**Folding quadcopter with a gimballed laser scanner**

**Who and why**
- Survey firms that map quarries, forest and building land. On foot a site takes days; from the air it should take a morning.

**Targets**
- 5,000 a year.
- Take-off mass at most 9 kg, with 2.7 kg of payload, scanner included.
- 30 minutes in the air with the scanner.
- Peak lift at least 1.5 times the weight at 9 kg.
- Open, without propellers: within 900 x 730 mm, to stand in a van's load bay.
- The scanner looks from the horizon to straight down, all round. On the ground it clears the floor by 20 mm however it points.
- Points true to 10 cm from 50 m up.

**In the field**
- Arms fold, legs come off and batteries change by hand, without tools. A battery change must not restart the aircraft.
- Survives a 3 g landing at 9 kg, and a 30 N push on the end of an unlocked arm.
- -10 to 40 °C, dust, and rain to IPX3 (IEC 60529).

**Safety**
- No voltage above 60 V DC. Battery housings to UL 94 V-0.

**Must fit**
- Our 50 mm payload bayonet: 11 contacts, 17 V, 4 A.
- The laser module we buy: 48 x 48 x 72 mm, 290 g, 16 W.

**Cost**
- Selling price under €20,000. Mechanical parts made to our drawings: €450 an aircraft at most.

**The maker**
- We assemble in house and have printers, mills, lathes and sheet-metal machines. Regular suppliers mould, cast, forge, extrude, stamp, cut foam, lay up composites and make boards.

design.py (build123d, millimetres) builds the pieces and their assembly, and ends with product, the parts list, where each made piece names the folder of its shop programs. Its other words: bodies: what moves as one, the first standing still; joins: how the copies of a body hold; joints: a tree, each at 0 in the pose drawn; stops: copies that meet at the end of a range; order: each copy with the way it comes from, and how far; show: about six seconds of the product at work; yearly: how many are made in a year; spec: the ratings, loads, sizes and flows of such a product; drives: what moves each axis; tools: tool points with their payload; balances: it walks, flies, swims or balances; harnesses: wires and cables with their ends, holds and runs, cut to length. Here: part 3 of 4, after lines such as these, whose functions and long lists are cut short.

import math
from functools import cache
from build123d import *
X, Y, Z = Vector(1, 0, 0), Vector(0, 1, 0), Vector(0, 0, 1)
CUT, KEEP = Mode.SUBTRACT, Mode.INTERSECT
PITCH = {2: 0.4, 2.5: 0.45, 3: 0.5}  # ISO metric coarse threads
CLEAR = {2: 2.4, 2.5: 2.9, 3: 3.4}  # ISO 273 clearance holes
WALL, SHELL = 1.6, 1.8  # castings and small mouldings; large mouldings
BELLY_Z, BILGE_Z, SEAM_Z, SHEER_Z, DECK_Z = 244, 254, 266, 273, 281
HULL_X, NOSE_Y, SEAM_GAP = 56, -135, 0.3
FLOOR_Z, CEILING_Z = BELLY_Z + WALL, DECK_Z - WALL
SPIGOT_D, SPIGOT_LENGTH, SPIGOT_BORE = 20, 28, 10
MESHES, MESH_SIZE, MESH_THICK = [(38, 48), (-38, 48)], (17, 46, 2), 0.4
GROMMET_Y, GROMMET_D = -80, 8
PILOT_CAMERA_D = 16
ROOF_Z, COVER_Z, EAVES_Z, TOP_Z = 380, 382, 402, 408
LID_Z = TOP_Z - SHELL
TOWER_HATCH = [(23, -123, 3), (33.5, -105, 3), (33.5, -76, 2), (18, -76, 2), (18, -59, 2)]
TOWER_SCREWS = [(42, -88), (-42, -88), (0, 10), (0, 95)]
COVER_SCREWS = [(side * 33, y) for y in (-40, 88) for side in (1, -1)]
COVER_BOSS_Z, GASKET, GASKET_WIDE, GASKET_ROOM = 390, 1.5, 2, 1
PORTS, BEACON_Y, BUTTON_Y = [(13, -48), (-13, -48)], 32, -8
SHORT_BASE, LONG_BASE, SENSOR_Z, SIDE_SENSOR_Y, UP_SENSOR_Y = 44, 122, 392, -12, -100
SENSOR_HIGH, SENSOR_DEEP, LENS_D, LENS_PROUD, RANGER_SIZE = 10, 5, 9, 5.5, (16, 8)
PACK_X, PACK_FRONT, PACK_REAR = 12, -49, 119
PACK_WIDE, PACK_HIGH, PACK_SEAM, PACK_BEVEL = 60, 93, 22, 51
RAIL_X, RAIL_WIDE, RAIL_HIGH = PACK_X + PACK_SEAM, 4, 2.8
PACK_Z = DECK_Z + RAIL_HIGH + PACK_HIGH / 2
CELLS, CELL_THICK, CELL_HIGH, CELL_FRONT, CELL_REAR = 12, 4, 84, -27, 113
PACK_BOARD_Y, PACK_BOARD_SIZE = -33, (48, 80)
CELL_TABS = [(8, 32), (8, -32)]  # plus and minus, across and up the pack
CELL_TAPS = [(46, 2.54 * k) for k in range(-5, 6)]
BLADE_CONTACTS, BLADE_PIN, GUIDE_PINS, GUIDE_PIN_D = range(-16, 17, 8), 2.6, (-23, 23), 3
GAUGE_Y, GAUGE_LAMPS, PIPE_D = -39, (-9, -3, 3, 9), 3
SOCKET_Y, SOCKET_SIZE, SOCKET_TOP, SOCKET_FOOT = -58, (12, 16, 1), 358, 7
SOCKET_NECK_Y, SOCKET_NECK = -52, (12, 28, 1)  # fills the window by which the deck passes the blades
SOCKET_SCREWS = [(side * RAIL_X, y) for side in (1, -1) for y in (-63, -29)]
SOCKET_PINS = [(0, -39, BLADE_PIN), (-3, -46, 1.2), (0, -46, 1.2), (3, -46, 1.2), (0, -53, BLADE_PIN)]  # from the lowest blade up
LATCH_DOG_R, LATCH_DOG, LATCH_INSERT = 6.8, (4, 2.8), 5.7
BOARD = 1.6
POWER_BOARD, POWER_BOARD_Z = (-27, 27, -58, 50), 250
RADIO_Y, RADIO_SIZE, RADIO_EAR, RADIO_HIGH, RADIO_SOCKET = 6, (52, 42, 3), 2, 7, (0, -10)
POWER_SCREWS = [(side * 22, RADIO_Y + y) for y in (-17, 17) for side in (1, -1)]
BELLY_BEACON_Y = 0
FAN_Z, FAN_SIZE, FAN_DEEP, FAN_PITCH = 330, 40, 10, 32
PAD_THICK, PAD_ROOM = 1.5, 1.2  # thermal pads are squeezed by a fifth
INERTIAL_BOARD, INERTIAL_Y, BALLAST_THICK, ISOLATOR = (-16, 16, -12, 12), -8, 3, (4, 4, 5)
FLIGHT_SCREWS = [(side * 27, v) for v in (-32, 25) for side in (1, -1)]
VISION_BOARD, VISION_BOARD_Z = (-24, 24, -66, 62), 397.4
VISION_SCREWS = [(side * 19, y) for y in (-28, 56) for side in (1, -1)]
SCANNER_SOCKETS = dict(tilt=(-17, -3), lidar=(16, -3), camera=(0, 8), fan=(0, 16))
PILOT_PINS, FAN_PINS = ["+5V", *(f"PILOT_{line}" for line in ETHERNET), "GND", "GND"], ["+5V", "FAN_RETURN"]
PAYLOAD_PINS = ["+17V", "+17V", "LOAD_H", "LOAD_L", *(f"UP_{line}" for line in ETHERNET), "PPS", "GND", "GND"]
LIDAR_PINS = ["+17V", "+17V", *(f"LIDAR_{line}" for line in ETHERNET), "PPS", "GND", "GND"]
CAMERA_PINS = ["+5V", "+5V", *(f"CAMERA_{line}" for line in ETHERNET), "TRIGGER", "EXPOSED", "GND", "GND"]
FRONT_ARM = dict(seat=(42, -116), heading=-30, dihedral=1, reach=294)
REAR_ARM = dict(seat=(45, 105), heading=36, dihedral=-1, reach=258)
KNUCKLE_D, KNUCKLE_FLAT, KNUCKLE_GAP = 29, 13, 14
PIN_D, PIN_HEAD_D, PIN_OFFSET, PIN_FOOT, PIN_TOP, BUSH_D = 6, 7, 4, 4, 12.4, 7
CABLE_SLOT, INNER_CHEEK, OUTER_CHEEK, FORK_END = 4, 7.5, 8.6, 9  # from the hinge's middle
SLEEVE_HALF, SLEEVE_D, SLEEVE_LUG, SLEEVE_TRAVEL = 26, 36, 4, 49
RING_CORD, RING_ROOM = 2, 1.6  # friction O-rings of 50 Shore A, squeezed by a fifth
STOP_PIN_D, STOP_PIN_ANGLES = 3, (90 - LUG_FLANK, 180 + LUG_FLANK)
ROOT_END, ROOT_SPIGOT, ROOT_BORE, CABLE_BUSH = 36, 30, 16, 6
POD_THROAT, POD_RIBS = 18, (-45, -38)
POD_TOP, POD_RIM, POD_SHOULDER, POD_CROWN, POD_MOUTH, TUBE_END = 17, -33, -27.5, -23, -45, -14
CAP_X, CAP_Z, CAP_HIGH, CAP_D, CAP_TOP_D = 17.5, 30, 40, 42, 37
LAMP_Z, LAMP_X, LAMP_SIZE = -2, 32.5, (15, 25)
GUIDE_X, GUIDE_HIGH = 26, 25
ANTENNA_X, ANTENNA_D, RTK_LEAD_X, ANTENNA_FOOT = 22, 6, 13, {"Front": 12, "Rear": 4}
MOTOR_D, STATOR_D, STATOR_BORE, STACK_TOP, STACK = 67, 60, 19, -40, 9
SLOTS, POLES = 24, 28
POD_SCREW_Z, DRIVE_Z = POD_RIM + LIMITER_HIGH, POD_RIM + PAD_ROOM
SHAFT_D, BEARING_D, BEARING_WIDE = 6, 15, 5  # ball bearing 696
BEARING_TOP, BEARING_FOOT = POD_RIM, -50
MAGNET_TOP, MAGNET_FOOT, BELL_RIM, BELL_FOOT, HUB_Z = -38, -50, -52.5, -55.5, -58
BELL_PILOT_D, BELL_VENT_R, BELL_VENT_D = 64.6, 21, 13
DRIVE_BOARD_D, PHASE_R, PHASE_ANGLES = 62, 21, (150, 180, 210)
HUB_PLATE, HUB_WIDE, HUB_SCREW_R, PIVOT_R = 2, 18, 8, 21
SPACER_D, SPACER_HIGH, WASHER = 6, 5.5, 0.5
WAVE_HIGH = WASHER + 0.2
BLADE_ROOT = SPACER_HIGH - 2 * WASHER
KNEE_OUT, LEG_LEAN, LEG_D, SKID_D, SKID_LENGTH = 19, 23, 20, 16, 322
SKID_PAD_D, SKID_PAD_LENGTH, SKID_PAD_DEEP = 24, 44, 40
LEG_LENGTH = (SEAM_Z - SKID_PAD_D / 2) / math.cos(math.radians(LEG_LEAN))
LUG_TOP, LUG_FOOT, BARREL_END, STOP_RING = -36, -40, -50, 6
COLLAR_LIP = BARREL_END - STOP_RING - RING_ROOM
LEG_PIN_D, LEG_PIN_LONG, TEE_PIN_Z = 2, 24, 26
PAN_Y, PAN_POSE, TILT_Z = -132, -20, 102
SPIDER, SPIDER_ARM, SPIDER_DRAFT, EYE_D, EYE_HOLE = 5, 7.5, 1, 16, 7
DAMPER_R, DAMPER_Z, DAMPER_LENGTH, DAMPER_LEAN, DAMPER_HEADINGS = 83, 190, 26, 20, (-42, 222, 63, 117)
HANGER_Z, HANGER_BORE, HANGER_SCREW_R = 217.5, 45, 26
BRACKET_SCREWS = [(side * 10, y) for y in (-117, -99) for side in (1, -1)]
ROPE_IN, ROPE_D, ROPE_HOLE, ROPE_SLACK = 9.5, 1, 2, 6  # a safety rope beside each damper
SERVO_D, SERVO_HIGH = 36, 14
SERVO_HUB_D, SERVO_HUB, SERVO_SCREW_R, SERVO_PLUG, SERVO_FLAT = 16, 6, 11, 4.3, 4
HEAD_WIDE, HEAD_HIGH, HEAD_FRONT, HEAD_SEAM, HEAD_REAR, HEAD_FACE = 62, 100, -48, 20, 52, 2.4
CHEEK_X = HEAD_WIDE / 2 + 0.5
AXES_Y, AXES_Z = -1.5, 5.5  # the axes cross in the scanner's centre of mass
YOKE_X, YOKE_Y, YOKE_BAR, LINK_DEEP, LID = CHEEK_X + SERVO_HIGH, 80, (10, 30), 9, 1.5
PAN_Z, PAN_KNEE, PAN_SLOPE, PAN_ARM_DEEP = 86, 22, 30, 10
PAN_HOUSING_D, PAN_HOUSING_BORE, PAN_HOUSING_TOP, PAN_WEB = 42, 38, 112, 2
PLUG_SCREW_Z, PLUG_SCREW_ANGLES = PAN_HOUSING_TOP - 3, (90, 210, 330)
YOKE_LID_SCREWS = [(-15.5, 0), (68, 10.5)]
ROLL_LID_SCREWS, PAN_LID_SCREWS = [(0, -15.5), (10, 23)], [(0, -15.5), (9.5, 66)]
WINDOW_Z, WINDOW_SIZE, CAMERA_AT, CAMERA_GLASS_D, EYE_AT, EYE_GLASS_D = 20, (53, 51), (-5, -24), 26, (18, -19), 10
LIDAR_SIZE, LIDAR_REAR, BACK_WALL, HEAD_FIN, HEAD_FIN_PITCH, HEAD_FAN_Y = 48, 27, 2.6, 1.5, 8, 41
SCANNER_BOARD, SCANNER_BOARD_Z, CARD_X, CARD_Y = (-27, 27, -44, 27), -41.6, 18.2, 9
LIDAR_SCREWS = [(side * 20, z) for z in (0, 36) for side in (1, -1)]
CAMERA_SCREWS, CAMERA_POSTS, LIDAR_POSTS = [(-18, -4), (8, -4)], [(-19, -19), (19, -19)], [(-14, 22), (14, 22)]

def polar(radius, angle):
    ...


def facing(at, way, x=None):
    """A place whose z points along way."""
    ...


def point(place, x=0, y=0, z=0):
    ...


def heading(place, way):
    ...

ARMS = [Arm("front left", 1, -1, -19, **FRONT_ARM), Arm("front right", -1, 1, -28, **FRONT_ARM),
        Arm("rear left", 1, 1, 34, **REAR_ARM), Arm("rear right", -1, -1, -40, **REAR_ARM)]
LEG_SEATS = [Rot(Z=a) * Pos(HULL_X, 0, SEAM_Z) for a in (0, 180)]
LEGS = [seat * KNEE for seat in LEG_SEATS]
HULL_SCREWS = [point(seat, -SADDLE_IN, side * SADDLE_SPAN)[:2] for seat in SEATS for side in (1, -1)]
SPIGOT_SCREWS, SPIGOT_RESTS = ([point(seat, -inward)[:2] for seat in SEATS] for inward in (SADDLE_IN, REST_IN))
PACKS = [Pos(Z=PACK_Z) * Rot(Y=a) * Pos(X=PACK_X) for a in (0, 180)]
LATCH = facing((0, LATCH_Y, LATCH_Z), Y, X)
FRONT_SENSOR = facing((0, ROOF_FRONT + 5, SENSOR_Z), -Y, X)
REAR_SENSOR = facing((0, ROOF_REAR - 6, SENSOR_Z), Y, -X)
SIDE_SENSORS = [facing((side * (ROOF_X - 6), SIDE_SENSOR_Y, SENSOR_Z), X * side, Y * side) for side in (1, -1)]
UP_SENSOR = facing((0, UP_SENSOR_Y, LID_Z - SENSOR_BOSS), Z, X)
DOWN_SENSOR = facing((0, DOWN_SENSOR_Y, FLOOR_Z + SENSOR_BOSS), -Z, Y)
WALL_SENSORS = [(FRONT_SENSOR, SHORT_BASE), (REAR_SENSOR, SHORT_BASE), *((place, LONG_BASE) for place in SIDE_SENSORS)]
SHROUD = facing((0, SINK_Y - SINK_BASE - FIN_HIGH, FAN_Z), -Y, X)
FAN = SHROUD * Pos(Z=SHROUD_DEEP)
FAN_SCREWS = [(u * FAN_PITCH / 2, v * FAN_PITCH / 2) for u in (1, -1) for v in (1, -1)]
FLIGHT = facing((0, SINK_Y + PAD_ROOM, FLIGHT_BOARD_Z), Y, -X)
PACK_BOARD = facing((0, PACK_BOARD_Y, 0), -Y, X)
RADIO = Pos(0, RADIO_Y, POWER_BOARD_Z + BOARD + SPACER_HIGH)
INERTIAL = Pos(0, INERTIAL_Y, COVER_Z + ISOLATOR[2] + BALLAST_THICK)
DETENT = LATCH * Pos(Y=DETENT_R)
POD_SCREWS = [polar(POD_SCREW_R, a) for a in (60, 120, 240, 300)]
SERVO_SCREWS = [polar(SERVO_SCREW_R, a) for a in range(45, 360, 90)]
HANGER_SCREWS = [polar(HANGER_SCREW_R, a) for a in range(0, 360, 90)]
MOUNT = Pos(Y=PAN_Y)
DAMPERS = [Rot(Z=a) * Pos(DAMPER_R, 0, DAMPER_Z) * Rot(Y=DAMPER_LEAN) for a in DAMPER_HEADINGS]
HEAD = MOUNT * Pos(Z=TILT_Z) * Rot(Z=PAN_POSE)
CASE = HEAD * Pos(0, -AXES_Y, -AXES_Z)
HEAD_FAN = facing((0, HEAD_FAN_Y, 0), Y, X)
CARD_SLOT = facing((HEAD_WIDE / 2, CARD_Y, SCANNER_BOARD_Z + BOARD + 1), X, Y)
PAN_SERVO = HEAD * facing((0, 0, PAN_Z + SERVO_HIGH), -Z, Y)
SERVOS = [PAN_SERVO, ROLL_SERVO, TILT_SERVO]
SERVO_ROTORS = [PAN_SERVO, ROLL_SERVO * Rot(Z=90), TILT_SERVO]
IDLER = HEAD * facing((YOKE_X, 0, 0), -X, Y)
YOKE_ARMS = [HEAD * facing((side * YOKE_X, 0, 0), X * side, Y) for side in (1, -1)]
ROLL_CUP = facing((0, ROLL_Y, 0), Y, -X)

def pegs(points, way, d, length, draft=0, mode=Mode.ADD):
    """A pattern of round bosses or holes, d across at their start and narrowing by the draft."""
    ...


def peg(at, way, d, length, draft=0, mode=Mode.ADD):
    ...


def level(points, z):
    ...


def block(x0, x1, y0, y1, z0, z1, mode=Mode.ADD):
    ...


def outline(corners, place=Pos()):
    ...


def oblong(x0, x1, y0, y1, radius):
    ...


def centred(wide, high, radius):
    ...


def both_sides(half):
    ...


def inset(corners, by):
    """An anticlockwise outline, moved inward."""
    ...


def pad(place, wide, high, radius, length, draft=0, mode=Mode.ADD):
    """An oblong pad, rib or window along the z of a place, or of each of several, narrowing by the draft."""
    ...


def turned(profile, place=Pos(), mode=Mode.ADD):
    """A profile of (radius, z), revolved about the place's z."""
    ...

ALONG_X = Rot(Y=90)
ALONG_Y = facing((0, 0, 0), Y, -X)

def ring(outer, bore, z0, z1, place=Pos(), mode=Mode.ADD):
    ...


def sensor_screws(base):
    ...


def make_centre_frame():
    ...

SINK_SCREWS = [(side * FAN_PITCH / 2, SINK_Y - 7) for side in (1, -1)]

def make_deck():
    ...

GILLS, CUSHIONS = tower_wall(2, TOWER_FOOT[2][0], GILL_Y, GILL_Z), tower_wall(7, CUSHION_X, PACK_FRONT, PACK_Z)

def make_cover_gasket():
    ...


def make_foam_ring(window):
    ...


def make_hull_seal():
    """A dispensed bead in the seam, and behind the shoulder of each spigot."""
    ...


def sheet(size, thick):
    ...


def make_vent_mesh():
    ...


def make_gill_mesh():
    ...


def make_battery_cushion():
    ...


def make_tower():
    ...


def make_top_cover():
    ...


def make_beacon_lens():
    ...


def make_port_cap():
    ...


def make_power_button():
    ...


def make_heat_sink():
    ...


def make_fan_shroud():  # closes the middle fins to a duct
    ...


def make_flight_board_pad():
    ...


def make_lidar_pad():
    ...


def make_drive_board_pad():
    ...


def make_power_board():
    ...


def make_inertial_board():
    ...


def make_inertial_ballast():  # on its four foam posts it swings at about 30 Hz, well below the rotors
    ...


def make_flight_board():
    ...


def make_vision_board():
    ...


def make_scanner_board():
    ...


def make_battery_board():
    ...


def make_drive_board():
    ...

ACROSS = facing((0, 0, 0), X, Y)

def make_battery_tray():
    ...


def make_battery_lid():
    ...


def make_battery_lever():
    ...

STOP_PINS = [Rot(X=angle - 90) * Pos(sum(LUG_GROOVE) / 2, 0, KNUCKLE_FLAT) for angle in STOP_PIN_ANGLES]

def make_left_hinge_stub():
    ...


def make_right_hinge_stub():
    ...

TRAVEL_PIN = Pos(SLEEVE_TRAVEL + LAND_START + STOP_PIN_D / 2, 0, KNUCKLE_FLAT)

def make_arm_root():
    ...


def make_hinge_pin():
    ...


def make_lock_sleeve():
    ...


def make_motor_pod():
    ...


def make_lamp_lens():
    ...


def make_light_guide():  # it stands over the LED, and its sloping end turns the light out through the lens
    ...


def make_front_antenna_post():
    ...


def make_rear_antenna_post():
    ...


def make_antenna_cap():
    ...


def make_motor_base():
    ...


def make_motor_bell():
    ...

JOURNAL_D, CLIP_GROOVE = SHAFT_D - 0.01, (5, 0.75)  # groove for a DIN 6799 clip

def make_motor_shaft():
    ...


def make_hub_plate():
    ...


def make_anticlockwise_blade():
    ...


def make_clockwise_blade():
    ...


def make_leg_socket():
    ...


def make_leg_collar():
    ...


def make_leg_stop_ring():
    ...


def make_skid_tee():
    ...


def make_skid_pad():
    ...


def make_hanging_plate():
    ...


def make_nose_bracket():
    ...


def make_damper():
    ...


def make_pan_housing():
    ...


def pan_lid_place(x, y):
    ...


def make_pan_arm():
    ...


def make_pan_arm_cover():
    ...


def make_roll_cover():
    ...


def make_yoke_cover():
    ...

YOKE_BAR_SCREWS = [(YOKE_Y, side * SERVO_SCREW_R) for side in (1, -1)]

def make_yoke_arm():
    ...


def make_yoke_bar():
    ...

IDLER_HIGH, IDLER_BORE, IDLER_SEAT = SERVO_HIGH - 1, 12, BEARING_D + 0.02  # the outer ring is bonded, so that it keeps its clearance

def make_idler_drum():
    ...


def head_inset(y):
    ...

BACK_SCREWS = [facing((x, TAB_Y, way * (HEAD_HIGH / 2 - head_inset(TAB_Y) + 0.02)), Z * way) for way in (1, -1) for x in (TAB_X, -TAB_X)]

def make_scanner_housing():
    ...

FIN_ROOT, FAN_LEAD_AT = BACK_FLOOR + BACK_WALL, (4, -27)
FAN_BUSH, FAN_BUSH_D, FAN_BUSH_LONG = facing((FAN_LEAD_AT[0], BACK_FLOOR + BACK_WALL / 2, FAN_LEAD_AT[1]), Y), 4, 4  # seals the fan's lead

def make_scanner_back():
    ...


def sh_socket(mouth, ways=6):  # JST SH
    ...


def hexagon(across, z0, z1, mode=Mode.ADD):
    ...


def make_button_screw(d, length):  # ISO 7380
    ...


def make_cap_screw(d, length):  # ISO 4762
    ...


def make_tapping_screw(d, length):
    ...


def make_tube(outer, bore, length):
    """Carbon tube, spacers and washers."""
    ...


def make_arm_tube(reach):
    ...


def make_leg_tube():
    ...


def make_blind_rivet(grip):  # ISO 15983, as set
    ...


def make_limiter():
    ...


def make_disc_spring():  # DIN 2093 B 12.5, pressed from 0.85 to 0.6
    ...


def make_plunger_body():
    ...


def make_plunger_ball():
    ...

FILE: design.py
def make_safety_rope():
    top, foot, r = DAMPER_LENGTH + SPIDER / 2, -SPIDER / 2 - ROPE_SLACK, ROPE_D / 2
    with BuildPart() as rope:
        turned([(0, foot - 4), (1.7, foot - 4), (1.7, foot), (r, foot), (r, top), (1.7, top), (1.7, top + 4), (0, top + 4)])
    return rope.part


@cache
def make_rod(d, length, edge=0):
    """Dowel pins, light pipes, rod antennas and round glasses."""
    with BuildPart() as rod:
        peg((0, 0, 0), Z, d, length)
        if edge:
            chamfer(rod.edges().filter_by(GeomType.CIRCLE), edge)
    return rod.part


@cache
def make_o_ring(bore):
    with BuildPart() as seal:
        Torus((bore + RING_CORD) / 2, RING_CORD / 2)
    return seal.part


def make_insert():  # M3 heat-set insert
    with BuildPart() as insert:
        ring(4, 3, -LATCH_INSERT, 0)
    return insert.part


def make_lock_nut():  # ISO 10511 M3
    with BuildPart() as nut:
        hexagon(5.5, 0, 2.4)
        peg((0, 0, 2.4), Z, 5.2, 1.6, 14)
        peg((0, 0, 0), Z, 3, 4, mode=CUT)
    return nut.part


def make_shaft_clip():  # DIN 6799 size 5
    with BuildPart() as clip:
        ring(11, CLIP_GROOVE[0], 0, 0.7)
        block(0, 6, -2.05, 2.05, 0, 1, CUT)
    return clip.part


def make_bearing_ring(outer):  # 696
    with BuildPart() as race:
        ring(*((BEARING_D, 9.1) if outer else (8.9, SHAFT_D)), 0, BEARING_WIDE)
        chamfer(race.edges().filter_by(GeomType.CIRCLE).group_by(SortBy.RADIUS)[-outer], 0.3)
    return race.part


def make_hinge_bush():
    with BuildPart() as bush:
        ring(BUSH_D + 0.03, PIN_D + 0.03, CABLE_SLOT, INNER_CHEEK)
        ring(BUSH_D + 6, PIN_D + 0.03, INNER_CHEEK, INNER_CHEEK + WASHER)
    return bush.part


@cache
def make_cable_bush(seat):
    with BuildPart() as bush:
        r, half = seat / 2 + 0.25, CABLE_BUSH / 2
        turned([(2.5, -half), (r - 0.6, -half), (r, 0.6 - half), (r, half - 0.6), (r - 0.6, half), (2.5, half)], ALONG_X)
    return bush.part


def make_grommet():
    r = GROMMET_D / 2
    with BuildPart() as grommet:
        turned([(2, -1.5), (r + 0.5, -1.5), (r + 1.5, 0), (r, 0), (r, WALL), (r + 1.5, WALL), (r + 0.5, WALL + 1.5), (2, WALL + 1.5)])
    return grommet.part


def make_stator_stack():
    with BuildPart() as stack:
        with BuildSketch(Plane.XY.offset(STACK_TOP - STACK)):
            Circle(STATOR_D / 2)
            Circle(STATOR_D / 2 - 1.2, mode=CUT)
            Circle(PHASE_R - 1)
            with PolarLocations(STATOR_D / 2 - 6, SLOTS):
                Rectangle(10.4, 2.4)
            with PolarLocations(STATOR_D / 2, SLOTS, 180 / SLOTS):
                Rectangle(3.2, 1.6, mode=CUT)
            with PolarLocations(14.5, 8):
                Circle(3, mode=CUT)
            Circle(STATOR_BORE / 2, mode=CUT)
        extrude(amount=STACK)
    return stack.part


def make_stator_windings():
    with BuildPart() as coil:
        tooth = facing((PHASE_R - 0.8, 0, STACK_TOP - STACK / 2), X, Y)
        pad(tooth, 5, STACK + 3.4, 1.6, 8)
        pad(tooth, 2.4, STACK, 0, 8, mode=CUT)
    with BuildPart() as windings:
        with PolarLocations(0, SLOTS):
            add(coil.part)
        ring(2 * PHASE_R + 2, 2 * PHASE_R - 3, STACK_TOP + 1, STACK_TOP + 2)  # the links between the coils
        for angle in PHASE_ANGLES:  # three stiff leads rise into the drive board
            peg((*polar(PHASE_R, angle), STACK_TOP + 2), Z, 1.3, DRIVE_Z + BOARD - STACK_TOP - 1.5)
    return windings.part


def make_magnet_ring():
    with BuildPart() as rotor:
        with BuildSketch(Plane.XY.offset(MAGNET_FOOT)):
            Circle(BELL_PILOT_D / 2)
            Circle(STATOR_D / 2 + 0.35, mode=CUT)
            with PolarLocations(STATOR_D / 2 + 1, POLES):
                Rectangle(4, 1.2, mode=CUT)
        extrude(amount=STACK + 2)
        ring(MOTOR_D, BELL_PILOT_D, BELL_RIM, MAGNET_TOP)
    return rotor.part


def make_rtk_antenna():
    with BuildPart() as antenna:
        peg((CAP_X, 0, CAP_Z), Z, CAP_D - 2 * WALL - 0.1, 4, 3.6)
        peg((CAP_X, 0, CAP_Z), Z, 27, CAP_HIGH - WALL)
        peg((RTK_LEAD_X, 0, CAP_Z), -Z, ANTENNA_D, 4)
    return antenna.part


SENSOR_SOCKET = facing((0, 0, -SENSOR_DEEP), -Z, X)


def make_sensor_bar(base):
    with BuildPart() as bar:
        pad(Pos(Z=-SENSOR_DEEP), base + 12, SENSOR_HIGH, 1, SENSOR_DEEP)
        pad(Pos(), *RANGER_SIZE, 3, LENS_PROUD)
        for side in (1, -1):
            peg((side * base / 2, 0, 0), Z, LENS_D, LENS_PROUD)
            peg((side * base / 2, 0, LENS_PROUD), -Z, LENS_D - 2, 1, 50, CUT)
            peg((side * 3.8, 0, LENS_PROUD), -Z, 5.5, 0.5, mode=CUT)
        for u in sensor_screws(base):
            peg((u, 0, 0), -Z, CLEAR[2], SENSOR_DEEP, mode=CUT)
            peg((u, -SENSOR_HIGH / 2, -SENSOR_DEEP / 2), Y, 2.3, SENSOR_HIGH, mode=CUT)
        sh_socket(SENSOR_SOCKET)
    return bar.part


PILOT_CAMERA_BACK = NOSE_Y + 13


def make_pilot_camera():
    r = PILOT_CAMERA_D / 2
    with BuildPart() as camera:
        turned([(0, -2.6), (3, -2.2), (5, -1.2), (r - 1, -3), (r + 1, -3), (r + 2, 0), (r - 0.1, 0), (r - 0.1, 3), (0, 3)], ALONG_Y)
        pad(ALONG_Y * Pos(Z=3), 19, 19, 3, PILOT_CAMERA_BACK - NOSE_Y - 3)
        sh_socket(ALONG_Y * Pos(Z=PILOT_CAMERA_BACK - NOSE_Y), len(PILOT_PINS))
    return camera.part


def make_fan_frame():
    with BuildPart() as frame:
        pad(Pos(), FAN_SIZE, FAN_SIZE, 3.4, FAN_DEEP)
        peg((0, 0, 0), Z, 37.4, FAN_DEEP, mode=CUT)
        peg((0, 0, 0), Z, 21, 2)
        for angle in (90, 210, 330):
            pad(Rot(Z=angle) * Pos(X=14.5), 10, 3.8, 0, 2)
        for x, y in FAN_SCREWS:
            peg((x, y, 0), Z, 3.5, FAN_DEEP, mode=CUT)
    return frame.part


def make_fan_rotor():
    with BuildPart() as rotor:
        peg((0, 0, 2.4), Z, 21, 7)
        for k in range(7):
            pad(Rot(Z=k * 360 / 7) * facing((9.5, 0, 6), X, Y) * Rot(Z=40), 8.5, 0.8, 0, 8.2)
    return rotor.part

def make_fan_guard():
    with BuildPart() as guard:
        for d in (13, 22, 31, 40):
            ring(d, d - 2.4, 0, WASHER)
        pad([Rot(Z=a) for a in (45, 135)], FAN_PITCH * math.sqrt(2), 2, 0, WASHER)
        pegs(level(FAN_SCREWS, 0), Z, 7, WASHER)
        pegs(level(FAN_SCREWS, 0), Z, CLEAR[3], WASHER, mode=CUT)
    return guard.part


RADIO_PORTS = [facing((side * 12, way * 18, RADIO_HIGH), Z, X) for way in (-1, 1) for side in (1, -1)]  # U.FL
RADIO_HEADER = Pos(RADIO_SOCKET[0], RADIO_SOCKET[1] - RADIO_Y) * Rot(X=180)


def make_link_radio():
    with BuildPart() as radio:
        pad(Pos(), *RADIO_SIZE, RADIO_HIGH)
        pad([Pos(x, 0, RADIO_HIGH) for x in range(-20, 21, 4)], 1.2, 22, 0, 6)
        for x, y in POWER_SCREWS:
            pad(Pos(1.1 * x, 1.1 * (y - RADIO_Y), RADIO_EAR), 12, 12, 2, RADIO_HIGH, mode=CUT)
            peg((x, y - RADIO_Y, 0), Z, 3.2, RADIO_EAR, mode=CUT)
        pad(RADIO_HEADER, 16, 4, 0, 1)  # pin header 2 x 8, pitch 2
        pad([RADIO_HEADER * Pos(x, y) for x in range(-7, 8, 2) for y in (1, -1)], 0.5, 0.5, 0, 4.5)
    return radio.part


def make_radio_socket():
    with BuildPart() as socket:
        pad(Pos(), 16.4, 4, 0, 4.5)
        pad([Pos(x, y, 0.6) for x in range(-7, 8, 2) for y in (1, -1)], 0.5, 0.5, 0, 4, mode=CUT)
    return socket.part


def make_cell_stack():
    with BuildPart() as cells:
        plan = oblong(CELL_FRONT, CELL_REAR, -CELL_HIGH / 2, CELL_HIGH / 2, 3)
        extrude(outline(inset(plan, 1), ACROSS * Pos(Z=WALL)), CELLS * CELL_THICK - 0.4)
        for k in range(CELLS):
            extrude(outline(plan, ACROSS * Pos(Z=WALL + k * CELL_THICK)), CELL_THICK - 0.4)
        for posts, d in ((CELL_TABS, 2.6), (CELL_TAPS, 0.8)):
            for x, z in posts:
                peg((x, CELL_FRONT + 2, z), -Y, d, CELL_FRONT - PACK_BOARD_Y + BOARD + 3)
    return cells.part


def make_battery_plug():
    with BuildPart() as plug:
        face = facing((PACK_SEAM, PACK_FRONT, 0), Y, X)
        pad(face, 5.8, 2 * GUIDE_PINS[1] + 6, 0, 3)
        pad(face * Pos(Z=WALL + 0.3), 10, 2 * GUIDE_PINS[1] + 9, 1, 9.5)
        pad(face * Pos(Z=WALL + 0.3), 10, 44, 1, PACK_BOARD_Y - BOARD - PACK_FRONT - WALL - 0.3)
        for z in BLADE_CONTACTS:
            pad(face * Pos(Y=z), 1.2, 6.6, 0, 8, mode=CUT)
            pad(face * Pos(Y=z), 2.2, 7.6, 0, 0.9, 30, CUT)
            peg((PACK_SEAM, PACK_BOARD_Y - BOARD, z), Y, BLADE_PIN - 0.2, BOARD + 1)
        r = GUIDE_PIN_D / 2 + 0.1
        for z in GUIDE_PINS:
            turned([(0, 0), (r + 0.6, 0), (r, 1), (r, 10.5), (0, 10.5)], face * Pos(Y=z), CUT)
    return plug.part


SOCKET_Z = POWER_BOARD_Z + BOARD
SOCKET_NUTS = [(0, y, SOCKET_Z) for _, y in SOCKET_SCREWS[:2]]


def make_battery_socket():  # its tapered pins enter 3 before the blades
    wide, long, _ = SOCKET_SIZE
    face, r = facing((0, SOCKET_Y + long / 2, PACK_Z), Y, X), GUIDE_PIN_D / 2
    with BuildPart() as socket:
        pad(Pos(0, SOCKET_Y, SOCKET_Z), *SOCKET_SIZE, SOCKET_TOP - SOCKET_Z)
        block(-wide / 2, wide / 2, SOCKET_NUTS[0][1] - 4, SOCKET_NUTS[1][1] + 4, SOCKET_Z, SOCKET_Z + SOCKET_FOOT)
        flange = Pos(0, SOCKET_NECK_Y, CEILING_Z - GASKET_ROOM)
        pad(flange, *SOCKET_NECK, GASKET_ROOM + WALL - 0.3)
        extrude(outline(inset(centred(*SOCKET_NECK), -GASKET_WIDE - 0.2), flange), -2)
        for z in BLADE_CONTACTS:
            pad(face * Pos(Y=z), 0.8, 6, 0, 8)
        for z in GUIDE_PINS:
            turned([(0, 0), (r, 0), (r, 9), (r - 0.8, 11), (0, 11)], face * Pos(Y=z))
        for x, y, d in SOCKET_PINS:
            peg((x, y, SOCKET_Z), -Z, d - 0.2, BOARD + 1)
        pegs(SOCKET_NUTS, Z, 3, 6, mode=CUT)
    return socket.part


def make_usb_socket():  # USB-C receptacle, upright
    with BuildPart() as socket:
        pad(Pos(), 8.94, 3.2, 1.3, 7)
        pad(Pos(Z=0.8), 8.34, 2.56, 1.1, 7, mode=CUT)
        pad(Pos(), 6.69, 0.7, 0, 5.5)
    return socket.part


PAYLOAD_SEAT_Z, BAYONET_TURN = HANGER_Z + SPIDER / 2, 45
PAYLOAD_LEAD = facing((0, 26, PAYLOAD_SEAT_Z + 9), Y, X)  # JST GH socket


def make_payload_socket():
    z = PAYLOAD_SEAT_Z
    with BuildPart() as socket:
        turned([(19.05, z), (29.5, z), (29.5, z + 4), (25, z + 5), (25, z + 12), (23, z + 14), (0, z + 14), (0, z + 10), (19.05, z + 10)])
        peg((*polar(24, 10), z + 8.5), (*polar(1, 10), 0), 6, 4)  # release button, in the gap between two arms
        pad(PAYLOAD_LEAD * Rot(X=180), 17.4, 6, 0.5, 4)
        pad(PAYLOAD_LEAD * Rot(X=180), 15.3, 4.4, 0, 3, mode=CUT)
        ring(41, 38, z + 7, z + 10, mode=CUT)  # the bayonet's groove and its three ways in
        pad([Rot(Z=a + PAN_POSE + BAYONET_TURN) * Pos(19, 0, z) for a in PLUG_SCREW_ANGLES], 2.6, 7, 0, 8, mode=CUT)
        pegs([(*polar(11, 30 * k), z + 10) for k in range(len(PAYLOAD_PINS))], -Z, 2, 1)  # spring contacts
        for x, y in HANGER_SCREWS:
            peg((x, y, z), Z, 2.5, 3.8, mode=CUT)
    return socket.part


PLUG_CEILING = PAN_HOUSING_TOP + 13
RING_SOCKET = facing((0, 0, PLUG_CEILING), -Z, X)


def make_payload_ring():
    z, r = PAN_HOUSING_TOP, PAN_HOUSING_BORE / 2
    top = PAYLOAD_SEAT_Z + 10 - TILT_Z
    with BuildPart() as plug:
        turned([(r - 3.5, z - 5.5), (r - 0.05, z - 5.5), (r - 0.05, z), (r + 3, z), (r + 3, z + 2.5), (r, z + 2.5), (r, top),
                (r - 4, top), (r - 4, top - 1), (r - 12, top - 1), (r - 12, top), (0, top), (0, PLUG_CEILING), (r - 3.5, PLUG_CEILING)])
        pad([Rot(Z=a) * Pos(r, 0, top - 3) for a in PLUG_SCREW_ANGLES], 1.6, 6, 0, 3)  # bayonet lugs
        sh_socket(RING_SOCKET, len(PAYLOAD_PINS))
        for angle in PLUG_SCREW_ANGLES:
            peg((*polar(r, angle), PLUG_SCREW_Z), (*polar(-1, angle), 0), 2, 4, mode=CUT)
    return plug.part


SERVO_BASE, SERVO_THREAD = 5, 4.8
ROTOR_SCREWS = [polar(SERVO_SCREW_R, a) for a in range(0, 360, 45)]


def servo_hub(z, way):
    """The pilot at each end of a gimbal motor, with a flat cut in its side."""
    peg((0, 0, z), Z * way, SERVO_HUB_D, SERVO_HUB)
    block(SERVO_FLAT, SERVO_HUB_D, -SERVO_HUB_D, SERVO_HUB_D, z + way * 2.7, z + way * SERVO_HUB, CUT)


def make_gimbal_motor_base():
    with BuildPart() as base:
        peg((0, 0, 0), Z, SERVO_D, SERVO_BASE)
        ring(30, 9, SERVO_BASE, SERVO_BASE + 4)  # wound stator
        with Locations((0, 0, SERVO_BASE + 2)):
            with PolarLocations(12.5, 12):
                Box(7, 1.2, 4, mode=CUT)
        servo_hub(0, -1)
        for x, y in SERVO_SCREWS:
            peg((x, y, 0), Z, 2.5, SERVO_THREAD, mode=CUT)
    return base.part


def make_gimbal_motor_rotor():
    r = SERVO_D / 2
    with BuildPart() as rotor:
        turned([(0, SERVO_BASE), (4.47, SERVO_BASE), (4.47, SERVO_BASE + 4.3), (15.3, SERVO_BASE + 4.3), (15.3, SERVO_BASE + 0.4), (r, SERVO_BASE + 0.4),
                (r, SERVO_HIGH - 0.6), (r - 0.6, SERVO_HIGH), (0, SERVO_HIGH)])
        servo_hub(SERVO_HIGH, 1)
        for x, y in ROTOR_SCREWS:
            peg((x, y, SERVO_HIGH), -Z, 2.5, SERVO_THREAD, mode=CUT)
    return rotor.part


LIDAR_FLOOR = WINDOW_Z - LIDAR_SIZE / 2
OPTICS_FRONT, CAMERA_REAR = HEAD_FRONT + HEAD_FACE + 0.4, -10
LIDAR_SOCKET = facing((SCANNER_SOCKETS["lidar"][0] - 3, 10, LIDAR_FLOOR), -Z, X)
STANDOFF = LIDAR_FLOOR - SCANNER_BOARD_Z - BOARD
CAMERA_SOCKET = facing((0, CAMERA_REAR, CAMERA_AT[1] + 4), Y, X)


def make_lidar_unit():
    with BuildPart() as unit:
        face = facing((0, OPTICS_FRONT, WINDOW_Z), Y, X)
        pad(face, LIDAR_SIZE, LIDAR_SIZE, 4, LIDAR_REAR - OPTICS_FRONT)
        peg(point(face), Y, 40, 3, 30, CUT)  # the prisms' aperture
        pegs([(x, LIDAR_REAR, z) for x, z in LIDAR_SCREWS], -Y, 2.5, 5, mode=CUT)
        pegs(level(CAMERA_SCREWS + LIDAR_POSTS, LIDAR_FLOOR), Z, 2.5, 5, mode=CUT)
        sh_socket(LIDAR_SOCKET, len(LIDAR_PINS))
    return unit.part


def make_mapping_camera():
    x, z = CAMERA_AT
    with BuildPart() as camera:
        block(-22, 23, -28, CAMERA_REAR, z - 13, LIDAR_FLOOR)
        pegs(level(CAMERA_POSTS, SCANNER_BOARD_Z + BOARD), Z, 5, 4)
        pegs(level(CAMERA_POSTS, SCANNER_BOARD_Z + BOARD), Z, 2.5, 5, mode=CUT)
        block(-22, 12, CAMERA_REAR, 0, LIDAR_FLOOR - 2, LIDAR_FLOOR)
        for (x, z), d in ((CAMERA_AT, CAMERA_GLASS_D), (EYE_AT, EYE_GLASS_D)):
            peg((x, OPTICS_FRONT, z), Y, d - 1, 18)
            peg((x, OPTICS_FRONT, z), Y, d - 4, 1.5, 50, CUT)
        for x, y in CAMERA_SCREWS:
            peg((x, y, LIDAR_FLOOR), -Z, CLEAR[2.5], 2, mode=CUT)
        sh_socket(CAMERA_SOCKET, len(CAMERA_PINS))
    return camera.part


def make_card_socket():
    with BuildPart() as socket:
        pad(Pos(), 15.9, 13.8, 0.3, 1.7)
        pad(Pos(1.3, -0.5, 0.5), 15, 11, 0.8, 1)
    return socket.part


def make_standoff():
    with BuildPart() as post:
        hexagon(4.5, -STANDOFF, 0)
        peg((0, 0, 0), Z, 2.5, 4.5)
        peg((0, 0, -STANDOFF), Z, 2.5, 6, mode=CUT)
    return post.part


def make_scanner_window():
    with BuildPart() as glass:
        pad(Pos(), *WINDOW_SIZE, 5, 1.2)
    return glass.part


if __name__ == "__main__":
    left_stub, right_stub, root, sleeve, bush = make_left_hinge_stub(), make_right_hinge_stub(), make_arm_root(), make_lock_sleeve(), make_hinge_bush()
    pod, lamp_lens, front_post, rear_post = make_motor_pod(), make_lamp_lens(), make_front_antenna_post(), make_rear_antenna_post()
    antenna_cap, rtk_antenna, drive_board, drive_pad = make_antenna_cap(), make_rtk_antenna(), make_drive_board(), make_drive_board_pad()
    motor_base, bell, shaft, clip = make_motor_base(), make_motor_bell(), make_motor_shaft(), make_shaft_clip()
    stack, windings, magnet_ring = make_stator_stack(), make_stator_windings(), make_magnet_ring()
    outer_ring, inner_ring, lock_nut = make_bearing_ring(True), make_bearing_ring(False), make_lock_nut()
    hub_plate, anticlockwise_blade, clockwise_blade = make_hub_plate(), make_anticlockwise_blade(), make_clockwise_blade()
    leg_socket, collar, stop_ring, tee, skid_pad = make_leg_socket(), make_leg_collar(), make_leg_stop_ring(), make_skid_tee(), make_skid_pad()
    tray, pack_lid, cells, pack_board = make_battery_tray(), make_battery_lid(), make_cell_stack(), make_battery_board()
    pack_plug, pack_socket, usb_socket, port_cap, beacon = make_battery_plug(), make_battery_socket(), make_usb_socket(), make_port_cap(), make_beacon_lens()
    short_bar, long_bar, damper = make_sensor_bar(SHORT_BASE), make_sensor_bar(LONG_BASE), make_damper()
    servo_base, servo_rotor, yoke_arm, yoke_cover = make_gimbal_motor_base(), make_gimbal_motor_rotor(), make_yoke_arm(), make_yoke_cover()
    spacer, washer, wave_washer = make_tube(SPACER_D, 3.2, SPACER_HIGH), make_tube(12, 6.4, WASHER), make_tube(12, 6.4, WAVE_HIGH)
    light_guide, vent_mesh, gill_mesh, cushion = make_light_guide(), make_vent_mesh(), make_gill_mesh(), make_battery_cushion()
    hinge_pin, disc_spring, limiter, rope, standoff = make_hinge_pin(), make_disc_spring(), make_limiter(), make_safety_rope(), make_standoff()
    front_tube, rear_tube, leg_tube = make_arm_tube(FRONT_ARM["reach"]), make_arm_tube(REAR_ARM["reach"]), make_leg_tube()
    fan_frame, fan_rotor, socket_gasket, isolator = make_fan_frame(), make_fan_rotor(), make_foam_ring(centred(*SOCKET_NECK)), sheet((*ISOLATOR[:2], 0), ISOLATOR[2])
    front, rear, pivots, over = ARMS[:2], ARMS[2:], [pivot for arm in ARMS for pivot in arm.pivots], Rot(X=180)
    bearings = [arm.pod * Pos(Z=z) for arm in ARMS for z in (BEARING_TOP - BEARING_WIDE, BEARING_FOOT)] + [IDLER * Pos(Z=IDLER_HIGH - BEARING_WIDE)]
    knuckles = [arm.hinge * Pos(Y=PIN_OFFSET) * Rot(X=a) for arm in ARMS for a in (0, 180)]
    lamp, hub_foot = facing((LAMP_X, 0, LAMP_Z), X, Y), HUB_Z - 2 * HUB_PLATE - SPACER_HIGH
    skids = [leg * Pos(Z=-LEG_LENGTH) for leg in LEGS]

    assembly = Compound(children=[
        make_centre_frame(),  # Centre frame-1
        make_deck(),  # Deck-1
        make_tower(),  # Tower-1
        make_top_cover(),  # Top cover-1
        make_cover_gasket(),  # Cover gasket-1
        make_hull_seal(),  # Hull seal-1
        Pos(Z=DECK_Z) * make_foam_ring(both_sides(TOWER_HATCH)),  # Tower gasket-1
        *[gill * Pos(Z=-SHELL - MESH_THICK) * gill_mesh for gill in GILLS],  # Gill mesh
        *[Pos(x, y, FLOOR_Z) * vent_mesh for x, y in MESHES],  # Vent mesh
        *[Pos(x, y, BELLY_Z) * over * make_button_screw(3, 30) for x, y in HULL_SCREWS],  # Hull screw
        *[Pos(x, y, SEAM_Z - SPIGOT_D / 2 - 6) * make_rod(STOP_PIN_D, 10, 0.3) for x, y in SPIGOT_RESTS[:4]],  # Stub dowel
        *[Pos(x, y, BELLY_Z) * over * make_button_screw(3, 16) for x, y in SPIGOT_SCREWS],  # Spigot screw
        *[Pos(x, y, DECK_Z + SHELL) * make_button_screw(3, 8) for x, y in TOWER_SCREWS],  # Tower screw
        *[Pos(x, y, COVER_BOSS_Z + SHELL) * make_tapping_screw(2.9, 9.5) for x, y in COVER_SCREWS],  # Cover screw
        Pos(Z=POWER_BOARD_Z) * make_power_board(),  # Power board-1
        Pos(*RADIO_SOCKET, SOCKET_Z) * make_radio_socket(),  # Radio socket-1
        *[Pos(x, y, SOCKET_Z) * spacer for x, y in POWER_SCREWS],  # Radio spacer
        RADIO * make_link_radio(),  # Link radio-1
        *[RADIO * Pos(x, y - RADIO_Y, RADIO_EAR) * make_button_screw(3, 14) for x, y in POWER_SCREWS],  # Power board screw
        Pos(0, GROMMET_Y, BELLY_Z) * make_grommet(),  # Grommet-1
        Pos(0, NOSE_Y, SEAM_Z) * make_pilot_camera(),  # Pilot camera-1
        make_heat_sink(),  # Heat sink-1
        *[Pos(x, y, CEILING_Z) * over * make_button_screw(3, 8) for x, y in SINK_SCREWS],  # Heat sink screw
        FLIGHT * Pos(0, -2, -PAD_THICK) * make_flight_board_pad(),  # Flight board pad-1
        FLIGHT * make_flight_board(),  # Flight board-1
        *[FLIGHT * Pos(u, v, BOARD) * make_button_screw(3, 6) for u, v in FLIGHT_SCREWS],  # Flight board screw
        SHROUD * make_fan_shroud(),  # Fan shroud-1
        *[place * fan_frame for place in (FAN, CASE * HEAD_FAN)],  # Fan frame
        *[place * fan_rotor for place in (FAN, CASE * HEAD_FAN)],  # Fan rotor
        *[FAN * Pos(u, v, FAN_DEEP) * make_button_screw(3, 20) for u, v in FAN_SCREWS],  # Fan screw
        *[Pos(x, INERTIAL_Y + y, COVER_Z) * isolator for x in (12.5, -12.5) for y in (8.5, -8.5)],  # Isolator
        INERTIAL * Pos(Z=-BALLAST_THICK) * make_inertial_ballast(),  # Inertial ballast-1
        INERTIAL * make_inertial_board(),  # Inertial board-1
        Pos(Z=VISION_BOARD_Z) * make_vision_board(),  # Vision board-1
        *[Pos(x, y, VISION_BOARD_Z) * over * make_tapping_screw(2.2, 6.5) for x, y in VISION_SCREWS],  # Vision board screw
        *[Pos(x, y, VISION_BOARD_Z + BOARD) * usb_socket for x, y in PORTS],  # USB socket
        *[place * port_cap for place in (*(Pos(x, y, TOP_Z) for x, y in PORTS), CASE * CARD_SLOT * Rot(Z=180))],  # Port cap
        Pos(0, BUTTON_Y, LID_Z) * make_power_button(),  # Power button-1
        *[place * beacon for place in (Pos(0, BEACON_Y, TOP_Z), Pos(0, BELLY_BEACON_Y, BELLY_Z) * over)],  # Beacon lens
        *[place * short_bar for place in (FRONT_SENSOR, REAR_SENSOR, UP_SENSOR, DOWN_SENSOR)],  # Short sensor bar
        *[place * long_bar for place in SIDE_SENSORS],  # Long sensor bar
        *[facing(point(place, u, -SENSOR_HIGH / 2, -SENSOR_DEEP / 2), -Z) * make_tapping_screw(2.2, 16) for place, base in WALL_SENSORS for u in sensor_screws(base)],  # Wall sensor screw
        *[UP_SENSOR * Pos(u, 0, -SENSOR_DEEP) * over * make_tapping_screw(2.2, 9.5) for u in sensor_screws(SHORT_BASE)],  # Top sensor screw
        *[DOWN_SENSOR * Pos(u, 0, -SENSOR_DEEP) * over * make_cap_screw(2, 10) for u in sensor_screws(SHORT_BASE)],  # Belly sensor screw

        *[pack * tray for pack in PACKS],  # Battery tray
        *[pack * pack_lid for pack in PACKS],  # Battery lid
        *[pack * cells for pack in PACKS],  # Cell stack
        *[pack * PACK_BOARD * pack_board for pack in PACKS],  # Battery board
        *[pack * pack_plug for pack in PACKS],  # Battery plug
        *[pack * facing((PACK_BEVEL - 1, GAUGE_Y, z), X) * make_rod(PIPE_D, 6, 0.4) for pack in PACKS for z in GAUGE_LAMPS],  # Light pipe
        *[Pos(X=side * RAIL_X) * pack_socket for side in (1, -1)],  # Battery socket
        *[Pos(side * RAIL_X, SOCKET_NECK_Y, CEILING_Z - GASKET_ROOM) * socket_gasket for side in (1, -1)],  # Socket gasket
        *[place * cushion for place in CUSHIONS],  # Battery cushion
        *[Pos(x, y, BELLY_Z) * over * make_button_screw(3, 12) for x, y in SOCKET_SCREWS],  # Battery socket screw
        DETENT * make_plunger_body(),  # Plunger body-1
        DETENT * make_plunger_ball(),  # Plunger ball-1
        LATCH * make_battery_lever(),  # Battery lever-1
        LATCH * make_insert(),  # Lever insert-1
        LATCH * spacer,  # Lever spacer-1
        LATCH * Pos(Z=SPACER_HIGH - WAVE_HIGH) * wave_washer,  # Lever wave washer-1
        LATCH * Pos(Z=SPACER_HIGH) * make_tube(9, 3.2, 0.8),  # Lever washer-1
        LATCH * Pos(Z=SPACER_HIGH + 0.8) * make_button_screw(3, 12),  # Lever screw-1

        *[arm.hinge * left_stub for arm in ARMS if arm.side > 0],  # Left hinge stub
        *[arm.hinge * right_stub for arm in ARMS if arm.side < 0],  # Right hinge stub
        *[arm.hinge * place * Pos(Z=-4.2) * make_rod(STOP_PIN_D, 6, 0.3) for arm in ARMS for place in STOP_PINS + [TRAVEL_PIN * Pos(Z=-0.4)]],  # Sleeve stop pin
        *[arm.hinge * ALONG_X * Pos(Z=-SLEEVE_HALF - RING_ROOM / 2) * make_o_ring(KNUCKLE_D) for arm in ARMS],  # Sleeve O-ring
        *[place * hinge_pin for place in knuckles],  # Hinge pin
        *[place * disc_spring for place in knuckles],  # Hinge spring
        *[place * bush for place in knuckles],  # Hinge bush
        *[arm.hinge * root for arm in ARMS],  # Arm root
        *[arm.hinge * sleeve for arm in ARMS],  # Lock sleeve
        *[arm.tube * front_tube for arm in front],  # Front arm tube
        *[arm.tube * rear_tube for arm in rear],  # Rear arm tube
        *[place * make_blind_rivet(3) for arm in ARMS for place in arm.root_rivets],  # Root rivet
        *[place * make_blind_rivet(4) for arm in ARMS for place in arm.pod_rivets],  # Pod rivet
        *[arm.cable_bushes["stub"] * make_cable_bush(SPIGOT_BORE) for arm in ARMS],  # Stub cable bush
        *[arm.cable_bushes["pod"] * make_cable_bush(POD_THROAT) for arm in ARMS],  # Pod cable bush
        *[arm.pod * pod for arm in ARMS],  # Motor pod
        *[arm.pod * lamp * lamp_lens for arm in front],  # Front lamp lens
        *[arm.pod * lamp * lamp_lens for arm in rear],  # Rear lamp lens
        *[arm.pod * front_post for arm in front],  # Front antenna post
        *[arm.pod * rear_post for arm in rear],  # Rear antenna post
        *[arm.pod * Pos(ANTENNA_X, 0, ANTENNA_FOOT["Front"]) * make_rod(ANTENNA_D, 56, 0.5) for arm in front],  # Front link antenna
        *[arm.pod * Pos(ANTENNA_X, 0, ANTENNA_FOOT["Rear"]) * make_rod(ANTENNA_D, 24, 0.5) for arm in rear],  # Rear link antenna
        *[arm.pod * rtk_antenna for arm in rear],  # RTK antenna
        *[arm.pod * Pos(CAP_X, 0, CAP_Z) * antenna_cap for arm in rear],  # Antenna cap
        *[arm.pod * Pos(Z=DRIVE_Z) * drive_board for arm in ARMS],  # Drive board
        *[arm.pod * Pos(GUIDE_X, 0, DRIVE_Z + BOARD) * light_guide for arm in ARMS],  # Light guide
        *[arm.pod * Pos(Z=DRIVE_Z - PAD_THICK) * drive_pad for arm in ARMS],  # Drive board pad
        *[arm.pod * Pos(x, y, POD_RIM) * limiter for arm in ARMS for x, y in POD_SCREWS],  # Pod limiter
        *[arm.pod * Pos(x, y, POD_SCREW_Z + WASHER) * make_button_screw(2.5, 10) for arm in ARMS for x, y in POD_SCREWS],  # Pod screw
        *[arm.pod * motor_base for arm in ARMS],  # Motor base
        *[arm.pod * stack for arm in ARMS],  # Stator stack
        *[arm.pod * windings for arm in ARMS],  # Stator windings
        *[place * outer_ring for place in bearings],  # Bearing outer ring
        *[place * inner_ring for place in bearings],  # Bearing inner ring
        *[arm.rotor * magnet_ring for arm in ARMS],  # Magnet ring
        *[arm.rotor * bell for arm in ARMS],  # Motor bell
        *[arm.rotor * shaft for arm in ARMS],  # Motor shaft
        *[arm.rotor * Pos(Z=BEARING_TOP + 0.02) * clip for arm in ARMS],  # Shaft clip
        *[arm.rotor * Pos(Z=z) * hub_plate for arm in ARMS for z in (HUB_Z - HUB_PLATE, hub_foot)],  # Hub plate
        *[arm.rotor * Pos(side * HUB_SCREW_R, 0, hub_foot + HUB_PLATE) * spacer for arm in ARMS for side in (1, -1)],  # Hub spacer
        *[arm.rotor * Pos(side * HUB_SCREW_R, 0, hub_foot) * over * make_button_screw(3, 14) for arm in ARMS for side in (1, -1)],  # Hub screw
        *[pivot * anticlockwise_blade for arm in ARMS if arm.spin > 0 for pivot in arm.pivots],  # Anticlockwise blade
        *[pivot * clockwise_blade for arm in ARMS if arm.spin < 0 for pivot in arm.pivots],  # Clockwise blade
        *[pivot * Pos(Z=-SPACER_HIGH / 2) * spacer for pivot in pivots],  # Pivot spacer
        *[pivot * Pos(Z=BLADE_ROOT / 2) * washer for pivot in pivots],  # Pivot washer
        *[pivot * Pos(Z=-SPACER_HIGH / 2) * wave_washer for pivot in pivots],  # Pivot wave washer
        *[pivot * Pos(Z=SPACER_HIGH / 2 + HUB_PLATE) * make_button_screw(3, 14) for pivot in pivots],  # Pivot screw
        *[pivot * Pos(Z=-SPACER_HIGH / 2 - HUB_PLATE) * over * lock_nut for pivot in pivots],  # Pivot nut

        *[seat * leg_socket for seat in LEG_SEATS],  # Leg socket
        *[leg * collar for leg in LEGS],  # Leg collar
        *[leg * Pos(Z=BARREL_END) * stop_ring for leg in LEGS],  # Leg stop ring
        *[leg * Pos(Z=COLLAR_LIP + RING_ROOM / 2) * make_o_ring(LEG_D) for leg in LEGS],  # Collar O-ring
        *[leg * leg_tube for leg in LEGS],  # Leg tube
        *[leg * facing((-LEG_PIN_LONG / 2, 0, z), X) * make_rod(LEG_PIN_D, LEG_PIN_LONG, 0.2) for leg in LEGS for z in (BARREL_END - STOP_RING / 2, TEE_PIN_Z - LEG_LENGTH)],  # Leg pin
        *[skid * tee for skid in skids],  # Skid tee
        *[skid * ALONG_Y * Pos(Z=-SKID_LENGTH / 2) * make_tube(SKID_D, SKID_D - 2, SKID_LENGTH) for skid in skids],  # Skid tube
        *[skid * Rot(X=a) * Pos(Z=SKID_LENGTH / 2 - SKID_PAD_DEEP) * skid_pad for skid in skids for a in (90, -90)],  # Skid pad

        MOUNT * make_nose_bracket(),  # Nose bracket-1
        *[Pos(x, y, BELLY_Z - SPIDER) * over * make_button_screw(3, 10) for x, y in BRACKET_SCREWS],  # Bracket screw
        *[MOUNT * place * damper for place in DAMPERS],  # Damper
        *[MOUNT * place * Pos(X=-ROPE_IN) * rope for place in DAMPERS],  # Safety rope
        MOUNT * make_hanging_plate(),  # Hanging plate-1
        MOUNT * make_payload_socket(),  # Payload socket-1
        *[MOUNT * Pos(x, y, HANGER_Z - SPIDER / 2) * over * make_button_screw(2.5, 8) for x, y in HANGER_SCREWS],  # Payload socket screw
        HEAD * make_payload_ring(),  # Payload ring-1
        HEAD * make_pan_housing(),  # Pan housing-1
        *[HEAD * Rot(Z=a) * facing((PAN_HOUSING_D / 2, 0, PLUG_SCREW_Z), X) * make_cap_screw(2, 5) for a in PLUG_SCREW_ANGLES],  # Payload ring screw
        *[place * servo_base for place in SERVOS],  # Gimbal motor base
        *[place * servo_rotor for place in SERVO_ROTORS],  # Gimbal motor rotor
        *[place * Pos(x, y, -wall) * over * make_button_screw(2.5, 6) for place, wall in zip(SERVOS + [IDLER], (PAN_WEB, SHELL, SHELL, SHELL)) for x, y in SERVO_SCREWS],  # Gimbal base screw
        *[PAN_SERVO * Pos(x, y, SERVO_HIGH + SHELL) * make_button_screw(2.5, 6) for x, y in SERVO_SCREWS],  # Pan rotor screw

        *[HEAD * facing((0, YOKE_Y - YOKE_BAR[0] / 2, z), -Y) * make_button_screw(2.5, 14) for _, z in YOKE_BAR_SCREWS],  # Roll rotor screw
        *[HEAD * facing((WALL + head_inset(AXES_Y + y) + 0.02 - HEAD_WIDE / 2, y, z), X) * make_button_screw(2.5, 6) for y, z in SERVO_SCREWS],  # Tilt rotor screw
        HEAD * make_pan_arm(),  # Pan arm-1
        HEAD * make_pan_arm_cover(),  # Pan arm cover-1
        *[HEAD * pan_lid_place(x, y) * Pos(Z=LID * math.cos(math.radians(PAN_SLOPE * (y > PAN_KNEE)))) * make_cap_screw(2, 5) for x, y in PAN_LID_SCREWS],  # Pan cover screw
        HEAD * ROLL_CUP * Pos(Z=LINK_DEEP) * make_roll_cover(),  # Roll cover-1
        *[HEAD * ROLL_CUP * Pos(x, y, LINK_DEEP + LID) * make_cap_screw(2, 5) for x, y in ROLL_LID_SCREWS],  # Roll cover screw
        HEAD * Pos(Y=YOKE_Y) * make_yoke_bar(),  # Yoke bar-1
        *[place * yoke_arm for place in YOKE_ARMS],  # Yoke arm
        *[place * Pos(x, y, SHELL) * make_button_screw(2.5, 8) for place in YOKE_ARMS for x, y in YOKE_BAR_SCREWS],  # Yoke bar screw
        *[place * Pos(Z=LINK_DEEP) * yoke_cover for place in YOKE_ARMS],  # Yoke cover
        *[place * Pos(x, y, LINK_DEEP + LID) * make_cap_screw(2, 5) for place in YOKE_ARMS for x, y in YOKE_LID_SCREWS],  # Yoke cover screw
        IDLER * make_idler_drum(),  # Idler drum-1
        IDLER * Pos(Z=IDLER_HIGH - BEARING_WIDE - 0.5) * make_rod(SHAFT_D, 12, 0.6),  # Trunnion-1
        CASE * make_scanner_housing(),  # Scanner housing-1
        HEAD * facing((CHEEK_X, 0, 0), X) * make_tube(32, 10, 0.2),  # Cheek foil-1
        CASE * make_scanner_back(),  # Scanner back-1
        *[CASE * place * make_cap_screw(2, 5) for place in BACK_SCREWS],  # Scanner back screw
        CASE * facing((0, HEAD_FRONT + 1, WINDOW_Z), -Y, X) * make_scanner_window(),  # Scanner window-1
        CASE * facing((CAMERA_AT[0], HEAD_FRONT, CAMERA_AT[1]), -Y) * make_rod(CAMERA_GLASS_D, 1),  # Camera glass-1
        CASE * facing((EYE_AT[0], HEAD_FRONT, EYE_AT[1]), -Y) * make_rod(EYE_GLASS_D, 1),  # Positioning camera glass-1
        CASE * make_lidar_unit(),  # Lidar unit-1
        CASE * facing((0, LIDAR_REAR, WINDOW_Z), Y, X) * make_lidar_pad(),  # Lidar pad-1
        CASE * make_mapping_camera(),  # Mapping camera-1
        *[CASE * Pos(x, y, LIDAR_FLOOR - 2) * over * make_button_screw(2.5, 6) for x, y in CAMERA_SCREWS],  # Camera screw
        *[CASE * Pos(x, y, LIDAR_FLOOR) * standoff for x, y in LIDAR_POSTS],  # Standoff
        CASE * Pos(Z=SCANNER_BOARD_Z) * make_scanner_board(),  # Scanner board-1
        CASE * Pos(CARD_X, CARD_Y, SCANNER_BOARD_Z + BOARD) * make_card_socket(),  # Card socket-1
        *[CASE * Pos(x, y, SCANNER_BOARD_Z) * over * make_button_screw(2.5, 6) for x, y in CAMERA_POSTS + LIDAR_POSTS],  # Scanner board screw
        *[CASE * facing((x, FIN_ROOT, z), Y) * make_button_screw(2.5, 8) for x, z in LIDAR_SCREWS],  # Lidar screw
        CASE * HEAD_FAN * Pos(Z=FAN_DEEP) * make_fan_guard(),  # Fan guard-1
        CASE * FAN_BUSH * Pos(Z=-FAN_BUSH_LONG / 2) * make_tube(FAN_BUSH_D, 1.6, FAN_BUSH_LONG),  # Fan cable bush-1
        *[CASE * HEAD_FAN * Pos(u, v, FAN_DEEP + WASHER) * make_button_screw(3, 16) for u, v in FAN_SCREWS],  # Scanner fan screw
    ])


# ---------------------------------------------------------------- the product

def some(piece, *numbers):
    return [f"{piece}-{n}" for n in numbers]


def batch(piece, count, which=1):
    """The copies that belong to one of several like sub-assemblies."""
    return some(piece, *range((which - 1) * count + 1, which * count + 1))


def made(material, finish, *names, folder=None):
    return {name: {"folder": folder or name.lower().replace(" ", "_"), "material": material, "finish": finish} for name in names}


def standard(what, *names, finish="blackened steel"):
    return {name: {"bought": what, "finish": finish} for name in names}


def unit(what, material, finish, grams, **more):
    return {"bought": what, "material": material, "finish": finish, "grams": grams, **more}


def threads(holes):
    return [{"male": False, "d": h["tap"], "pitch": PITCH[h["tap"]], "from": h["at"], "to": list(Vector(h["at"]) + Vector(h["along"]) * h["tap_depth"])} for h in holes if "tap" in h]


def put(copies, way=None, travel=30, **more):
    return {"put": [copies] if isinstance(copies, str) else copies, **({"from": list(way), "travel": travel} if way is not None else {}), **more}


def group(name, *steps):
    return {"group": name, "steps": list(steps)}


def joint(name, kind, on, moves, place, axis, **more):
    return {"name": name, "type": kind, "on": on, "moves": moves, "at": point(place), "axis": heading(place, axis), **more}


GREY, BLACK, PAINT, ANODISED = "#3a3c40 plastic", "#1c1d1f plastic", "#3a3c40 paint", "black anodised"
CARBON = dict(material="carbon fibre and epoxy", finish="#2b2c2f plastic")
STATOR = "wound motor stator 6009, 24 slots, 130 KV, 52.8 V, 700 W peak"
SERVO = "brushless gimbal servo motor 36 x 14 with encoder, driver, 11-way Ethernet slip ring and lead, 17 V, 0.2 N m"
FAN_NAME = "axial fan 40 x 40 x 10 with sealed brushless motor, 5 V 0.7 W, 11 m3/h"
pieces = {
    **made("aluminium A380", PAINT, "Centre frame", "Deck", "Leg socket", "Nose bracket", "Hanging plate", "Pan arm", "Yoke arm", "Scanner housing", "Scanner back"),
    **made("aluminium 6061-T6", ANODISED, "Arm root", "Motor base", "Motor bell", "Pan housing", "Idler drum"),
    **made("aluminium 6063-T6", ANODISED, "Heat sink", "Yoke bar"),
    **made("aluminium 7075-T6", ANODISED, "Left hinge stub", "Right hinge stub"),
    **made("brass C260", "brass", "Inertial ballast"),
    **made("foam", "black foam", "Isolator", "Battery cushion", "Tower gasket", "Socket gasket"),
    **made("aluminium 5052-H32", ANODISED, "Hub plate"),
    **made("stainless steel 303", "stainless steel", "Motor shaft", "Hinge pin"),
    **made("PA6-GF30", GREY, "Tower"),
    **made("PA6-GF30", BLACK, "Battery lever", "Lock sleeve", "Motor pod", "Anticlockwise blade", "Clockwise blade", "Leg collar", "Leg stop ring", "Skid tee"),
    **made("PC", GREY, "Top cover", "Pan arm cover", "Roll cover", "Yoke cover", "Fan shroud"),
    **made("ASA", BLACK, "Front antenna post", "Rear antenna post", "Antenna cap"),
    **made("PC-ABS V0", "#26272a plastic", "Battery tray", "Battery lid"),
    **made("PC", "clear", "Beacon lens", "Light guide"),
    **made("PC", "#b0343c plastic", "Front lamp lens", folder="lamp_lens"),
    **made("PC", "#a9aca8 plastic", "Rear lamp lens", folder="lamp_lens"),
    **made("rubber EPDM", "black rubber", "Port cap", "Power button", "Skid pad"),
    **made("silicone", "black rubber", "Damper"),
    **made("fabric", "black fabric", "Vent mesh", "Gill mesh"),
    **made("silicone", "#6fa8d6 rubber", "Flight board pad", "Drive board pad", "Lidar pad"),
    **made("FR4", "#15301f plastic", "Power board", "Flight board", "Vision board", "Drive board", "Battery board", "Scanner board", "Inertial board"),
    **standard("ISO7380 M3x30", "Hull screw"),
    **standard("ISO7380 M3x20", "Fan screw"),
    **standard("ISO7380 M3x16", "Spigot screw", "Scanner fan screw"),
    **standard("ISO7380 M3x14", "Hub screw", "Pivot screw", "Power board screw"),
    **standard("ISO7380 M3x12", "Lever screw", "Battery socket screw"),
    **standard("ISO7380 M3x10", "Bracket screw"),
    **standard("ISO7380 M3x8", "Tower screw", "Heat sink screw"),
    **standard("ISO7380 M3x6", "Flight board screw"),
    **standard("ISO7380 M2.5x14", "Roll rotor screw"),
    **standard("ISO7380 M2.5x10", "Pod screw"),
    **standard("ISO7380 M2.5x8", "Lidar screw", "Yoke bar screw", "Payload socket screw"),
    **standard("ISO7380 M2.5x6", "Gimbal base screw", "Pan rotor screw", "Tilt rotor screw", "Camera screw", "Scanner board screw"),
    **standard("ISO4762 M2x10", "Belly sensor screw"),
    **standard("ISO4762 M2x5", "Payload ring screw", "Pan cover screw", "Roll cover screw", "Yoke cover screw", "Scanner back screw"),
    **standard("TAPPING 2.9x9.5", "Cover screw"),
    **standard("TAPPING 2.2x16", "Wall sensor screw"),
    **standard("TAPPING 2.2x9.5", "Top sensor screw"),
    **standard("TAPPING 2.2x6.5", "Vision board screw"),
    **standard("ISO10511 M3", "Pivot nut"),
    **standard("DIN6799 5", "Shaft clip"),
